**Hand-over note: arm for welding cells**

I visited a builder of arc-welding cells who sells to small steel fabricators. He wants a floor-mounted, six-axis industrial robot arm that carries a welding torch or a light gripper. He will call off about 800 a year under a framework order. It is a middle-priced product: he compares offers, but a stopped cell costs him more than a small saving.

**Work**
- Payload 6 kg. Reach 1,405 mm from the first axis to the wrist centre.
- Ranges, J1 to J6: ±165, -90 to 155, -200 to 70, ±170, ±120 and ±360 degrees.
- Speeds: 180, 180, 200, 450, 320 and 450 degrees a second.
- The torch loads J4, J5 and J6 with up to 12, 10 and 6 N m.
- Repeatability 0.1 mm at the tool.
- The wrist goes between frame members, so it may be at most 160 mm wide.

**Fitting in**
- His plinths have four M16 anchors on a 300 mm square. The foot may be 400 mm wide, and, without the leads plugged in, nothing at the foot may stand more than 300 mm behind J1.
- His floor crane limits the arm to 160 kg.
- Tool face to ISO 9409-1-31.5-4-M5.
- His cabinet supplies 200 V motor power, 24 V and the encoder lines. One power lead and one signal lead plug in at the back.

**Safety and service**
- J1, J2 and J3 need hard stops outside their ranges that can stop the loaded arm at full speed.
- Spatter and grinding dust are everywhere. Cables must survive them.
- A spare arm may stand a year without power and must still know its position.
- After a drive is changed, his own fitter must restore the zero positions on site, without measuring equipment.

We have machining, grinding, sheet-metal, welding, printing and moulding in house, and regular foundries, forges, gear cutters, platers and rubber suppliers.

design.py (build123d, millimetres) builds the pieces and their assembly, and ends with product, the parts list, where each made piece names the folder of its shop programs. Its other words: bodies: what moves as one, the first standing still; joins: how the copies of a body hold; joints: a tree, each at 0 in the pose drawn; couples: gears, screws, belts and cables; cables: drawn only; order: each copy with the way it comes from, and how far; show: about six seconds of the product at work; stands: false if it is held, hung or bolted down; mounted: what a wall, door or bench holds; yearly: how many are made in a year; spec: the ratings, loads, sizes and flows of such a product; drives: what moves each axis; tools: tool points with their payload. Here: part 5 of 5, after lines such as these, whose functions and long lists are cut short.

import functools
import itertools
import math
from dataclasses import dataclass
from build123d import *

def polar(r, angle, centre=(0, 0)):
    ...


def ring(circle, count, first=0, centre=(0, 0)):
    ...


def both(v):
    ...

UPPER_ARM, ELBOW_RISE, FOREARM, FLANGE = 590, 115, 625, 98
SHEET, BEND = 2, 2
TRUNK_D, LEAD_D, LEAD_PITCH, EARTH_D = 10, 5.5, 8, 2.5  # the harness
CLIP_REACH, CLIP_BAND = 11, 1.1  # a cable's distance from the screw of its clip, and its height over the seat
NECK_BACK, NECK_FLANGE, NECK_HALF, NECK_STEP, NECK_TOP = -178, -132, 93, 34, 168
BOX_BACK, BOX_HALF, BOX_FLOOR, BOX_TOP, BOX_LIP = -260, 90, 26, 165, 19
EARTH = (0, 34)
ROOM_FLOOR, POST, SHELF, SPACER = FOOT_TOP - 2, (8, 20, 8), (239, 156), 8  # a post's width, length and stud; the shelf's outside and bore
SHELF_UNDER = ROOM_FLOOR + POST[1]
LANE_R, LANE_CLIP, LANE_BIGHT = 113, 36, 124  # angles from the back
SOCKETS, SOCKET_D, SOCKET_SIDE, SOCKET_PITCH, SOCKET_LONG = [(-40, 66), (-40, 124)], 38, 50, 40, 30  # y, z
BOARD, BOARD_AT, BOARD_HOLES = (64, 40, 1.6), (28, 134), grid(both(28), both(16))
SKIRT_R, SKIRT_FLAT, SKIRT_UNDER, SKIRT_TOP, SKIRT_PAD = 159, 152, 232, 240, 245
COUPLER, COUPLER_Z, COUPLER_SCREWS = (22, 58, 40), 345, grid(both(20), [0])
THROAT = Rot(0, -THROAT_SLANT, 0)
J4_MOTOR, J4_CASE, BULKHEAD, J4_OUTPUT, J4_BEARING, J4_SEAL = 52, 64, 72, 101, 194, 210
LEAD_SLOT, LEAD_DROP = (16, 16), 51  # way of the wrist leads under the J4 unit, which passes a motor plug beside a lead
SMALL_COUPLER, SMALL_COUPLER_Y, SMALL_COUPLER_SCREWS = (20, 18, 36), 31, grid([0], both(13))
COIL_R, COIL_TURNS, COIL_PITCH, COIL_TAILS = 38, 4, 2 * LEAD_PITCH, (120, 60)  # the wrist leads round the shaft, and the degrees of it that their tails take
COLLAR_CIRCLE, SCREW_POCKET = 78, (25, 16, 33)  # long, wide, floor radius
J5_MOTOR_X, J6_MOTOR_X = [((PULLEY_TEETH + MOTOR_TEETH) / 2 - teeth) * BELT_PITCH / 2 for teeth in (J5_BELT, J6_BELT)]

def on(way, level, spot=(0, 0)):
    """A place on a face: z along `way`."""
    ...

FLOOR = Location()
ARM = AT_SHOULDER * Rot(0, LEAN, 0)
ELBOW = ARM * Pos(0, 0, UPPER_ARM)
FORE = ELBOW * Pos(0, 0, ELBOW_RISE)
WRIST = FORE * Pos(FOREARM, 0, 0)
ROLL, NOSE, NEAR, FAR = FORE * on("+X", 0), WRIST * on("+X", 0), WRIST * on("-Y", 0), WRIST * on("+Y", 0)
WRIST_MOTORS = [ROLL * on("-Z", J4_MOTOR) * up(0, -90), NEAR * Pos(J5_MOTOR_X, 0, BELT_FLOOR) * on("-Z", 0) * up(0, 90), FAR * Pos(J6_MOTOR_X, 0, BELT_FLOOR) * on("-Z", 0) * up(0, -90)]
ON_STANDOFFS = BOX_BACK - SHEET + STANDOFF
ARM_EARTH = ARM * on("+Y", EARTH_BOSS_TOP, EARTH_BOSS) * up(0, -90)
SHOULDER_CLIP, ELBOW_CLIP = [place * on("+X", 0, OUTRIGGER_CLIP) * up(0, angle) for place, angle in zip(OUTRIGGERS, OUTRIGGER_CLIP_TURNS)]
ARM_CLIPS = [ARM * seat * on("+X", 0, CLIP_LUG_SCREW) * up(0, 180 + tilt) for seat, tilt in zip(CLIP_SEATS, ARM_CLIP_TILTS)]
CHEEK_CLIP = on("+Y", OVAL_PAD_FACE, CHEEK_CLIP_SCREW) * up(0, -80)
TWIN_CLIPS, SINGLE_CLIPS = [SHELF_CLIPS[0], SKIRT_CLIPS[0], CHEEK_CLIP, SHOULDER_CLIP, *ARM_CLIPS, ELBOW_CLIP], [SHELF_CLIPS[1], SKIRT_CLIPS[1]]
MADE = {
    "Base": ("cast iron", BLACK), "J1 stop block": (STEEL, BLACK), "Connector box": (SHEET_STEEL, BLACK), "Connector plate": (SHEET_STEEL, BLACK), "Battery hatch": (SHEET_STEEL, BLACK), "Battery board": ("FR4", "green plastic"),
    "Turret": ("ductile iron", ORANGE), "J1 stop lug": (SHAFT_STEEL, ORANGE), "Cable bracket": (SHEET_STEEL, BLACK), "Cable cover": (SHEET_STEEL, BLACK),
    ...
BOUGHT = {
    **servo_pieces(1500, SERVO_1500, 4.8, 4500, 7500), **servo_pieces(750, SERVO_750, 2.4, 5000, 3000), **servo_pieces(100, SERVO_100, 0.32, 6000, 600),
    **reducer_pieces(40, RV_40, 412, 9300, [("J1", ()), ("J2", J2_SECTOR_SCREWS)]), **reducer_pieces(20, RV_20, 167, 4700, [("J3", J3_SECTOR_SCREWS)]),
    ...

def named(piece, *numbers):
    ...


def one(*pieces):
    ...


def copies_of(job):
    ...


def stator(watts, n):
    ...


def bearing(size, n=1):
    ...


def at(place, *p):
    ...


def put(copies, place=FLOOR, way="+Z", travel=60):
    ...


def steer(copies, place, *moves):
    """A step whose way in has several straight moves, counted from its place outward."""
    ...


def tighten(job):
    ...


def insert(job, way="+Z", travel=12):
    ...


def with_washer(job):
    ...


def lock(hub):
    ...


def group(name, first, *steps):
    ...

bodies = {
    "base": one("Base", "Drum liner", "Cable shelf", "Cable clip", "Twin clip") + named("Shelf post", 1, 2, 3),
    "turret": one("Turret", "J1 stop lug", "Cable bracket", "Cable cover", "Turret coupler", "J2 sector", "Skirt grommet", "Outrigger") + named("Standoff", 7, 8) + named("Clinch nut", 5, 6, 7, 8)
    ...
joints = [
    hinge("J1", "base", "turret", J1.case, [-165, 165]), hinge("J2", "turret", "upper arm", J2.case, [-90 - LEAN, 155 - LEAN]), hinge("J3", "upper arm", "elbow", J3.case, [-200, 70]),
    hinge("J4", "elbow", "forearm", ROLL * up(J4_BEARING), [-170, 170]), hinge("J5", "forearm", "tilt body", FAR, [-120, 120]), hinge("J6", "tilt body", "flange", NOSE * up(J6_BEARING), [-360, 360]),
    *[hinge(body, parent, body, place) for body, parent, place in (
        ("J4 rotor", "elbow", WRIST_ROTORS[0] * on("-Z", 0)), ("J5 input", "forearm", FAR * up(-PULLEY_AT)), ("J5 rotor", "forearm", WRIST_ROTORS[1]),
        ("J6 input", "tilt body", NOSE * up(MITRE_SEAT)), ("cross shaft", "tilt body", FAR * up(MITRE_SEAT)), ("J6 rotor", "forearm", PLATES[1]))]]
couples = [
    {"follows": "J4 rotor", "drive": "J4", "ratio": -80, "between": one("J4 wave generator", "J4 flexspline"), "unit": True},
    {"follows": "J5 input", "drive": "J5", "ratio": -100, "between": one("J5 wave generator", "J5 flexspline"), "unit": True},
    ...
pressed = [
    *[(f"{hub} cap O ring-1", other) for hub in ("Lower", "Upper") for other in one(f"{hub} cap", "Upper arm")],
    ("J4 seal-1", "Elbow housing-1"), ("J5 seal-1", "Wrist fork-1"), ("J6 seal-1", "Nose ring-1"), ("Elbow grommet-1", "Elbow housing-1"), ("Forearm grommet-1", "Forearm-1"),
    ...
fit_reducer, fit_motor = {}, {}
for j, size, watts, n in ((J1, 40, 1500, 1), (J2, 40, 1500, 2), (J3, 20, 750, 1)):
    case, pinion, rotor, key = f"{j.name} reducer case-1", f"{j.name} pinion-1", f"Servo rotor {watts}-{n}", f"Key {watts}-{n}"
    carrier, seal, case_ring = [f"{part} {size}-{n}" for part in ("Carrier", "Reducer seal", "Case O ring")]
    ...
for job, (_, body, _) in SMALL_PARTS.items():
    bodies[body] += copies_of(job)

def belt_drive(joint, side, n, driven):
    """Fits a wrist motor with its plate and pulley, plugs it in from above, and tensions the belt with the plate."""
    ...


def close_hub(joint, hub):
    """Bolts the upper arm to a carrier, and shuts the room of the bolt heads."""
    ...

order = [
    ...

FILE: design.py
    group("upper arm", "Upper arm-1", put(named("Grommet", 1, 2) + ["Earth terminal-2"], way="+Y", travel=20), *with_washer("upper arm earth"),
          put("Twin clip-5", ARM_CLIPS[0], travel=15), tighten("lower arm clip"), put("Twin clip-6", ARM_CLIPS[1], travel=15), tighten("upper arm clip"), insert("J2 carrier dowel"), insert("J3 carrier dowel")),
    put("@upper arm", way="-Y"), *close_hub("J2", "Lower"),
    group("elbow", "Elbow housing-1", *fit_reducer["J3"], *fit_motor["J3"], put("J3 sector-1", way="-Y"), tighten("J3 sector"),
          put("Outrigger-2", way="+Y"), tighten("elbow outrigger"), put("Twin clip-7", ELBOW_CLIP), tighten("elbow clip"),
          steer(one("Elbow grommet"), FORE, (-22, 0, 0), (0, 0, LEAD_DROP), (-130, 0, 0)),
          group("J4 unit", one("J4 reducer case", "J4 flexspline"), insert("J4 case ring", "-Z"), insert("J4 output ring")), steer(["@J4 unit"], FORE, (-38, 0, 0), (0, 0, 7), (-130, 0, 0)),
          group("J4 motor", [*stator(100, 1), "Servo rotor 100-1"], insert("J4 motor ring", travel=20), put("J4 motor plate-1", ROLL), tighten("J4 motor"),
                group("J4 wave generator", "J4 wave generator-1", *lock("J4 wave generator")), put("@J4 wave generator", ROLL),  # its set screws are tightened in turn through the plug's hole
                tighten("J4 plug"), put("Motor plug 100-1", WRIST_MOTORS[0], "-X", 10)),
          steer(["@J4 motor"], FORE, (-20, 0, 0), (0, 0, 7), (-130, 0, 0)), tighten("J4 unit"), put("Elbow coupler-1", ROLL, "-Z", 100), tighten("elbow coupler"),
          group("J4 shaft", "J4 shaft-1", put(bearing("6912"), ROLL, "-Z", 120), put("Shaft grommet-1", ROLL, "-Y", 20), insert("forearm dowel")), put("@J4 shaft", ROLL, travel=140), tighten("J4 shaft"), put("J4 seal-1", ROLL),
          *[put(copy, ELBOW * THROAT, "-Z") for copy in one("Throat gasket", "Throat cover")], *with_washer("throat cover")),
    put("@elbow", way="+Y"), *close_hub("J3", "Upper"),
    group("forearm", "Forearm-1", put("Forearm grommet-1", ROLL, "-Z", 20), insert("wrist dowel")), put("@forearm", ROLL), *with_washer("forearm"),
    group("wrist", "Wrist fork-1", put("Tilt body-1", NOSE, travel=100),
          group("J5 unit", one("J5 reducer case", "J5 flexspline"), insert("J5 case ring", "-Z"), insert("J5 output ring"), insert("J5 output dowel")), put("@J5 unit", NEAR),
          put("J5 bolt ring-1", FAR, travel=80), tighten("J5 output"),
          group("J5 shaft", "J5 shaft-1", put("J5 wave generator-1", NEAR, "-Z"), *lock("J5 wave generator"), put(bearing("686"), NEAR, "-Z")), put("@J5 shaft", NEAR),
          group("J5 cap", "J5 cap-1", put(bearing("688"), NEAR, "-Z"), put("J5 input seal-1", NEAR, "-Z")), put("@J5 cap", NEAR), tighten("J5 unit"), tighten("J5 cap"),
          group("J6 cartridge", "Nose ring-1", put("J6 seal-1", NOSE), put("Tool flange-1", NOSE), put(one("Crossed roller inner ring", "Crossed roller outer ring"), NOSE, "-Z"), insert("nose ring", "-Z"),
                *[put(copy, NOSE, "-Z") for copy in one("J6 hub", "J6 housing", "J6 flexspline")], insert("J6 housing ring", "-Z", 30), tighten("flexspline"), put("J6 circular spline-1", NOSE, "-Z"),
                group("J6 input", "Input housing-1", put(bearing("688", 5), NOSE), put("Bearing spacer-1", NOSE, "-Z"), put(bearing("688", 4), NOSE, "-Z"),
                      group("J6 shaft", "J6 shaft-1", put("J6 wave generator-1", NOSE), *lock("J6 wave generator")), put("@J6 shaft", NOSE),
                      insert("J6 input shims", "-Z", 20), insert("J6 input gear key"), put("Mitre gear-2", NOSE, "-Z"), tighten("J6 input gear")),
                put("@J6 input", NOSE, "-Z"), tighten("input housing")),
          put("@J6 cartridge", NOSE, travel=80), tighten("nose"),
          group("trunnion", "Trunnion-1", put("J6 input seal-1", FAR), insert("trunnion ring", "-Z"),
                group("cross shaft", "Cross shaft-1", put(bearing("688", 2), FAR, "-Z"), insert("cross shaft shims", "-Z", 20), insert("cross shaft gear key"), put("Mitre gear-1", FAR, "-Z"), tighten("cross shaft gear")),
                put("@cross shaft", FAR, "-Z"), put("Wave washer-1", FAR), put(bearing("688", 3), FAR)),
          put("@trunnion", FAR), tighten("trunnion"), put("J5 seal-1", FAR), put(bearing("6805"), FAR), put("J6 cap-1", FAR), tighten("J6 cap"), tighten("J5 grease"), tighten("J6 grease"),
          *belt_drive("J5", NEAR, 2, "J5 input"), *belt_drive("J6", FAR, 3, "cross shaft"), put("Wrist top gasket-1", WRIST), put("Wrist top cover-1", WRIST), *with_washer("top cover"),
          put("Wrist gasket-2", FAR), put("Far wrist cover-1", FAR), tighten("far cover"),
          put("Wrist gasket-1", NEAR), put("Near wrist cover-1", NEAR), put(copies_of("near cover"), FAR, travel=140), put(named("Access plug", 1, 2, 3), FAR)),
    put("@wrist", ROLL), *[steer([screw], FORE, (-42, 0, 0), (0, *spot)) for screw, spot in zip(copies_of("wrist"), ring(COLLAR_CIRCLE, 6))],
    group("cable bracket", "Cable bracket-1", put(named("Clinch nut", 5, 6, 7, 8), way="+X"), put(named("Standoff", 7, 8), way="-X"), put("Turret coupler-1", way="+X"), tighten("turret coupler")),
    put("@cable bracket", way="-X"), *with_washer("bracket"), put("Cable cover-1", way="-X", travel=100), *with_washer("cable cover"),
    group("connector box", "Connector box-1", put(named("Clinch nut", 1, 2, 3, 4), way="+X", travel=10)), put("@connector box", way="-X"), *with_washer("box"),
    put("Earth terminal-1", way="-X"), *with_washer("base earth"),
    group("connector plate", "Connector plate-1", put(named("Standoff", 1, 2, 3, 4), way="-X"), put(one("Power socket", "Signal socket", "Battery board") + named("Clinch nut", 9, 10, 11, 12), way="+X"), tighten("sockets"), tighten("board")),
    put("@connector plate", way="-X", travel=100), *with_washer("connector plate"),
    group("hatch", "Battery hatch-1", put(named("Standoff", 5, 6), way="-X"), put("Battery holder-1", way="+X"), tighten("holder"), put(named("Cell", 1, 2, 3), way="+X")),
    put("@hatch", way="-X"), *with_washer("hatch")]


def run(body, place, *corners):
    """A stretch of cable that one body carries; with no body it hangs free between two."""
    return [(body, Vector(*at(place, *corner))) for corner in corners]


def through_clip(body, clip, count, *stations):
    return run(body, clip, *[(-CLIP_REACH, y, count * TRUNK_D / 2 + CLIP_BAND) for y in stations])


def cable(d, *runs, finish="black rubber"):
    """A cable along the corners of its runs, bent at each in the widest arc that fits."""
    carriers, corners = zip(*[station for stretch in runs for station in stretch])
    legs = [b - a for a, b in zip(corners, corners[1:])]
    ways = [leg.normalized() for leg in legs]
    turns = [0, *[(b - a).length / (b + a).length for a, b in zip(ways, ways[1:])], 0]
    bends = [(a + b) / leg.length for a, b, leg in zip(turns, turns[1:], legs)]
    through = [(carriers[0], corners[0], ways[0])]
    for k, (a, b) in enumerate(zip(ways, ways[1:]), 1):
        reach = turns[k] / max(bends[k - 1], bends[k])
        crown = corners[k] + (b - a) * reach / (2 + (a + b).length)
        for p, way in [(corners[k] - a * reach, a), *[(crown, (a + b).normalized())] * (turns[k] > 0.5), (corners[k] + b * reach, b)]:
            if carriers[k] and min((p - through[-1][1]).length, (p - corners[-1]).length) > 2:
                through.append((carriers[k], p, way))
    return {"d": d, "finish": finish, "through": [[body, list(p), list(way)] for body, p, way in [*through, (carriers[-1], corners[-1], ways[-1])]]}


def beside(line, guides, out, aside=0):
    """A cable that keeps its distance from a line, and twists evenly so that `out` points along z of each guide."""
    carriers, points, ways = zip(*[(body, Vector(*p), Vector(*way)) for body, p, way in line["through"]])
    sides, lengths, twists, through = [Plane(guides[0]).z_dir], [0], [(0, 0)], []
    for a, b, way, next_way in zip(points, points[1:], ways, ways[1:]):
        sides.append(sides[-1] - (way + next_way) * sides[-1].dot(next_way) / (1 + way.dot(next_way)))
        lengths.append(lengths[-1] + (b - a).length)
    for guide in map(Plane, guides[1:]):
        k = min(range(len(points)), key=lambda n: (points[n] - guide.origin).length)
        angle = math.atan2(ways[k].cross(sides[k]).dot(guide.z_dir), sides[k].dot(guide.z_dir))
        twists.append((lengths[k], twists[-1][1] + math.remainder(angle - twists[-1][1], math.pi)))
    for body, p, way, side, s in zip(carriers, points, ways, sides, lengths):
        angle = sum((b - a) * min(max((s - start) / (end - start), 0), 1) for (start, a), (end, b) in zip(twists, twists[1:]))
        offset = (side * out + way.cross(side) * aside).rotate(Axis((0, 0, 0), way), math.degrees(angle))
        through.append([body, list(p + offset), list(way)])
    return {**line, "through": through}


def pair(line, guides):
    return [beside(line, guides, out) for out in both(TRUNK_D / 2)]


def j4_coil(end, step=30):
    """Forward round the J4 shaft, from the rear tail of a lead to its front tail, which enters the window at `end`."""
    rear, front = COIL_TAILS
    corners = [(end - COIL_PITCH * a / 360, *polar(COIL_R / math.cos(math.radians(step / 2)), a - 90)) for a in range(360 * COIL_TURNS - rear, front - step, -step)]
    return run("elbow", FORE, *corners[:len(corners) // 2]) + run("forearm", FORE, *corners[len(corners) // 2:])


# The harness
SOCKET_END, COUPLER_BACK = BOX_BACK + SOCKET_LONG, J4_MOTOR - SMALL_COUPLER[0]
COUPLER_UNDER, COUPLER_TOP = [COUPLER_Z + half for half in both(COUPLER[2] / 2)]


def j1_loop(side, count, steps=20):
    """From a clip on the shelf along the liner, up in a half circle and back to the clip under the skirt."""
    low, high = SHELF_UNDER + SHEET + CLIP_BAND + count * TRUNK_D / 2, SKIRT_UNDER - SPACER - CLIP_BAND - count * TRUNK_D / 2
    leg, r = math.radians(LANE_BIGHT - LANE_CLIP) * LANE_R, (high - low) / 2
    stations = [(2 * leg + math.pi * r) * (k - 0.5) / steps for k in range(steps // 2 + 1)]
    half = [(*polar(LANE_R + 0.6, 180 - side * (LANE_CLIP + math.degrees((min(s, leg) + r * math.sin(bent)) / LANE_R))), r * (1 - math.cos(bent))) for s in stations for bent in [max(s - leg, 0) / r]]
    return run("base", FLOOR, *[(x, y, low + z) for x, y, z in half]) + run("turret", FLOOR, *[(x, y, high - z) for x, y, z in half[::-1]])


power_trunks = cable(TRUNK_D, run("base", FLOOR, (SOCKET_END, *SOCKETS[0]), (-205, *SOCKETS[0]), (-122, -24, 53)), j1_loop(-1, 2),
                     run("turret", FLOOR, (-117, -2, 213), (-117, -2, 275), (-122, -6, 305), (-122, -6, COUPLER_UNDER)))
power_guides = [on("+Z", SOCKETS[0][1], (SOCKET_END, SOCKETS[0][0])), *TWIN_CLIPS[:2], on("+Y", -6, (-122, COUPLER_UNDER))]
arm_trunks = cable(TRUNK_D, run("turret", FLOOR, (-125, 10, COUPLER_TOP), (-125, 10, 428), (-86, 37, 428), (-22, 113, 428), (-10, 94, 356)),
                   through_clip("turret", CHEEK_CLIP, 2, -6, 6, 70),
                   through_clip("turret", SHOULDER_CLIP, 2, -110, -12, 6, 56), run("turret", ARM, (36, 177, 107)), run("upper arm", ARM, (-68, 100, 111), (-77, -26, 109)),
                   through_clip("upper arm", ARM_CLIPS[0], 2, 57, 6, -6, -21), through_clip("upper arm", ARM_CLIPS[1], 2, 28, 6, -6, -38),
                   run("upper arm", ARM, (-39, -13, 360), (-43, 123, 376)), run("elbow", ARM, (-50, 246, 422), (-66, 246, 539)), through_clip("elbow", ELBOW_CLIP, 2, 43, 6, -6, -40),
                   run("elbow", ELBOW, (-74, 72, 70), (-25, 42, 115), (5, 33, 115), (COUPLER_BACK, 33, 115)))
arm_guides = [on("+X", -125, (10, COUPLER_TOP)), on("+Z", 428, (-64, 63)), *TWIN_CLIPS[2:], ELBOW * Pos(COUPLER_BACK, 33, 115)]
EARTH_ASIDE = (TRUNK_D - EARTH_D) / 2
earth_tail = cable(EARTH_D, through_clip("upper arm", ARM_CLIPS[0] * Pos(EARTH_ASIDE, 0), 2, 6, -12), run("upper arm", ARM_EARTH, (-42, -10, 2.5), (-28, 0, 2.5), (-16, 0, 2.5)), finish="green plastic")
cables = [
    # through J1, in two opposed rolling loops: the power trunks of J1 and J2 and of the arm on one side, and the signal trunk on the other
    *pair(power_trunks, power_guides),
    cable(TRUNK_D, run("base", FLOOR, (SOCKET_END, -44, 122), (-195, -44, 122), (-150, -14, 48)), j1_loop(1, 1),
          run("turret", FLOOR, (-117, 13, 214), (-117, 15, 262), (-122, 15, 305), (-122, 15, COUPLER_UNDER))),
    # earth core and leads from cells to board, with slack to open the plate and the hatch; board to signal socket
    cable(3, run("base", FLOOR, (SOCKET_END, -40, 53), (-212, -40, 53), (-212, 76, EARTH[1]), (NECK_BACK - 2.5, 76, EARTH[1]), (NECK_BACK - 2.5, 16, EARTH[1])), finish="green plastic"),
    *[cable(1.4, run("base", FLOOR, (-247, y, 99), (-247, y, 105), (-195, y, 105), (-195, y, 118), (-228, y, 118), (-232, y, z), (ON_STANDOFFS + BOARD[2], 5, z)), finish=("red" if k < 3 else "black") + " plastic") for k in range(4) for y, z in [(5 + 4 * k, 139 - 2.5 * k)]],
    *[cable(1.4, run("base", FLOOR, (ON_STANDOFFS + BOARD[2], 51, z), (-225, 51, z), (-210, -30, z - 10), (SOCKET_END, -30, z - 10)), finish=finish) for z, finish in ((141, "red plastic"), (138.5, "black plastic"))],
    # power and encoder leads of J1 and J2
    cable(8, run("turret", FLOOR, (-119, 0, COUPLER_TOP), (-119, 0, 394), (-87, 0, 394))),
    cable(5, run("turret", FLOOR, (-131, -8, COUPLER_TOP), (-131, -8, 428), (-87, -8, 428))),
    cable(8, run("turret", FLOOR, (-119, 22, COUPLER_TOP), (-119, 22, 393), (-79, 42, 394), (-46, 81, 394), (25, 90, 372), (92, 91, 361), (104, 44, 374), (104, 44, 401))),
    cable(5, run("turret", FLOOR, (-131, 24, COUPLER_TOP), (-131, 24, 405), (-84, 36, 405), (-44, 80, 405), (25, 88, 384), (78, 90, 378), (104, 78, 378), (104, 78, 401))),
    # power and signal trunks of the arm, in one braided sleeve: a free loop over the J2 motor, and another round the J3 motor
    *pair(arm_trunks, arm_guides),
    # earth core of the upper arm, which lies in the groove between them as far as the first clip on the arm
    {**earth_tail, "through": [*itertools.takewhile(lambda station: station[1][2] < ARM_CLIPS[0].position.Z - 6, beside(arm_trunks, arm_guides, 0, EARTH_ASIDE)["through"]), *earth_tail["through"]]},
    # power and encoder leads of J3; hybrid lead of J4
    cable(7, run("elbow", ELBOW, (COUPLER_BACK, 36, 129), (10, 36, 129), (-21, 70, 118), (-46, 86, 49), (-53, 70, -11), (-56, 70, -48), (-12, 70, -48))),
    cable(5, run("elbow", ELBOW, (COUPLER_BACK, 26, 129), (4, 26, 129), (-29, 76, 122), (-43, 97, 50), (-54, 120, -11), (-50, 124, -48), (-12, 124, -48))),
    cable(LEAD_D, run("elbow", ELBOW, (COUPLER_BACK, 25, 101), (23, 25, 101), (2, 26, 89.5), (2, 5, 89.5))),
    # hybrid leads of J5 and J6, rated to roll on 6 diameters, through J4: gripped in the bulkhead and in the shaft's window,
    # and between these heat-set with their tails into a two-start PUR coil, which winds and unwinds round the shaft
    cable(LEAD_D, run("elbow", FORE, (36, 27, -18), (36, 27, -39), (51, -4, -LEAD_DROP), (115, -4, -LEAD_DROP), (115, -44, -10)), j4_coil(175),
          run("forearm", FORE, (175, 27, -35), (175, -4, -46), (175, -4, 4), (204, -2, 4), (222, 0, 4), (340, 0, 4)), run("forearm", WRIST, (-180, 6, 25), (-155, 9, 25), (J5_MOTOR_X - 5, 9, 25))),
    cable(LEAD_D, run("elbow", FORE, (42, 36, -18), (42, 36, -36), (56, 4, -LEAD_DROP), (120, 4, -LEAD_DROP), (122, -44, -10)), j4_coil(183),
          run("forearm", FORE, (183, 27, -35), (183, -4, -46), (183, -4, -1), (208, -2, -3.5), (222, 0, -4), (260, 0, -4), (340, -8, 2)), run("forearm", WRIST, (-180, -5, 25), (J6_MOTOR_X - 5, -5, 25)))]
product = {
    "name": "Six-axis industrial robot arm, 6 kg, 1405 mm reach",
    "yearly": 800,
    "pieces": {**{name: {"folder": name.lower().replace(" ", "_"), "material": material, "finish": finish} for name, (material, finish) in MADE.items()}, **BOUGHT},
    "bodies": bodies,
    "joins": [[a, b, "press"] for a, b in pressed] + [[cell, "Battery holder-1", "snap"] for cell in named("Cell", 1, 2, 3)],
    "joints": joints,
    "couples": couples,
    "drives": [{"joint": joint, "by": [f"Servo stator {watts}-{n}", f"Servo rotor {watts}-{n}"], "rated": rated, "peak": peak, "speed": speed, "brake": True, **({"with": "J5"} if joint == "J6" else {})}
               for joint, watts, n, rated, peak, speed in (("J1", 1500, 1, 412, 1029, 180), ("J2", 1500, 2, 412, 1029, 180), ("J3", 750, 1, 167, 412, 200),
                                                           ("J4", 100, 1, 19, 43, 450), ("J5", 100, 2, 16, 37, 320), ("J6", 100, 3, 7.8, 23, 450))],
    "tools": [{"on": "Tool flange-1", "at": at(NOSE, 0, 0, FLANGE), "payload_kg": 6}],
    # Rails, all from the cabinet, whose two-channel stop circuit cuts the drives and lets the brakes close:
    #   motor phases 200 V from six drives, peak 24 A (J1, J2), 14 A (J3), 3.5 A (J4 to J6), and brakes 24 V 3 A: power socket, power trunks;
    #   encoders 5 V 0.9 A with a serial pair each: signal socket, signal trunk; encoder backup 3.6 V 0.3 mA: cells, battery board, signal socket.
    # The trunks are screened robot cable, rated to roll on 6 diameters and to twist. Power of J1 and J2: 8 x 1.5 and 2 x 0.5 mm2; power of the arm: 4 x 0.75 and 14 x 0.34;
    # signals: a pair of 0.75 for the 5 V, with 7 pairs of 0.2 in the base and 5 in the arm. J1 and J2 take a power and brake lead and an encoder lead from the turret coupler.
    # Both arm trunks end in the elbow coupler, into which the two leads of J3 and the hybrid leads of J4, J5 and J6 plug.
    # Earth cores run from the power socket to the base, from the turret coupler to the upper arm, and in each power lead to its motor's frame; serrated washers bond all sheet covers.
    "cables": cables,
    "order": order,
    "show": [{"move": {"J1": -50, "J2": 45, "J3": 5, "J5": 55}, "seconds": 1.5},
             {"move": {"J1": -10, "J2": 55, "J3": -10, "J4": 35, "J5": 65, "J6": 180}, "seconds": 1.5, "steady": True},
             {"move": {"J1": 60, "J2": 10, "J3": -25, "J4": -90, "J5": -60, "J6": -180}, "seconds": 1.5},
             {"move": {"J1": 0, "J2": 0, "J3": 0, "J4": 0, "J5": 0, "J6": 0}, "seconds": 1.5}],
    "stands": False, "mounted": ["Base-1"],
    "spec": {"grams": 143600, "mates": [["Tool flange-1", "PCD 31.5"], ["Base-1", "holes 300"]]}}
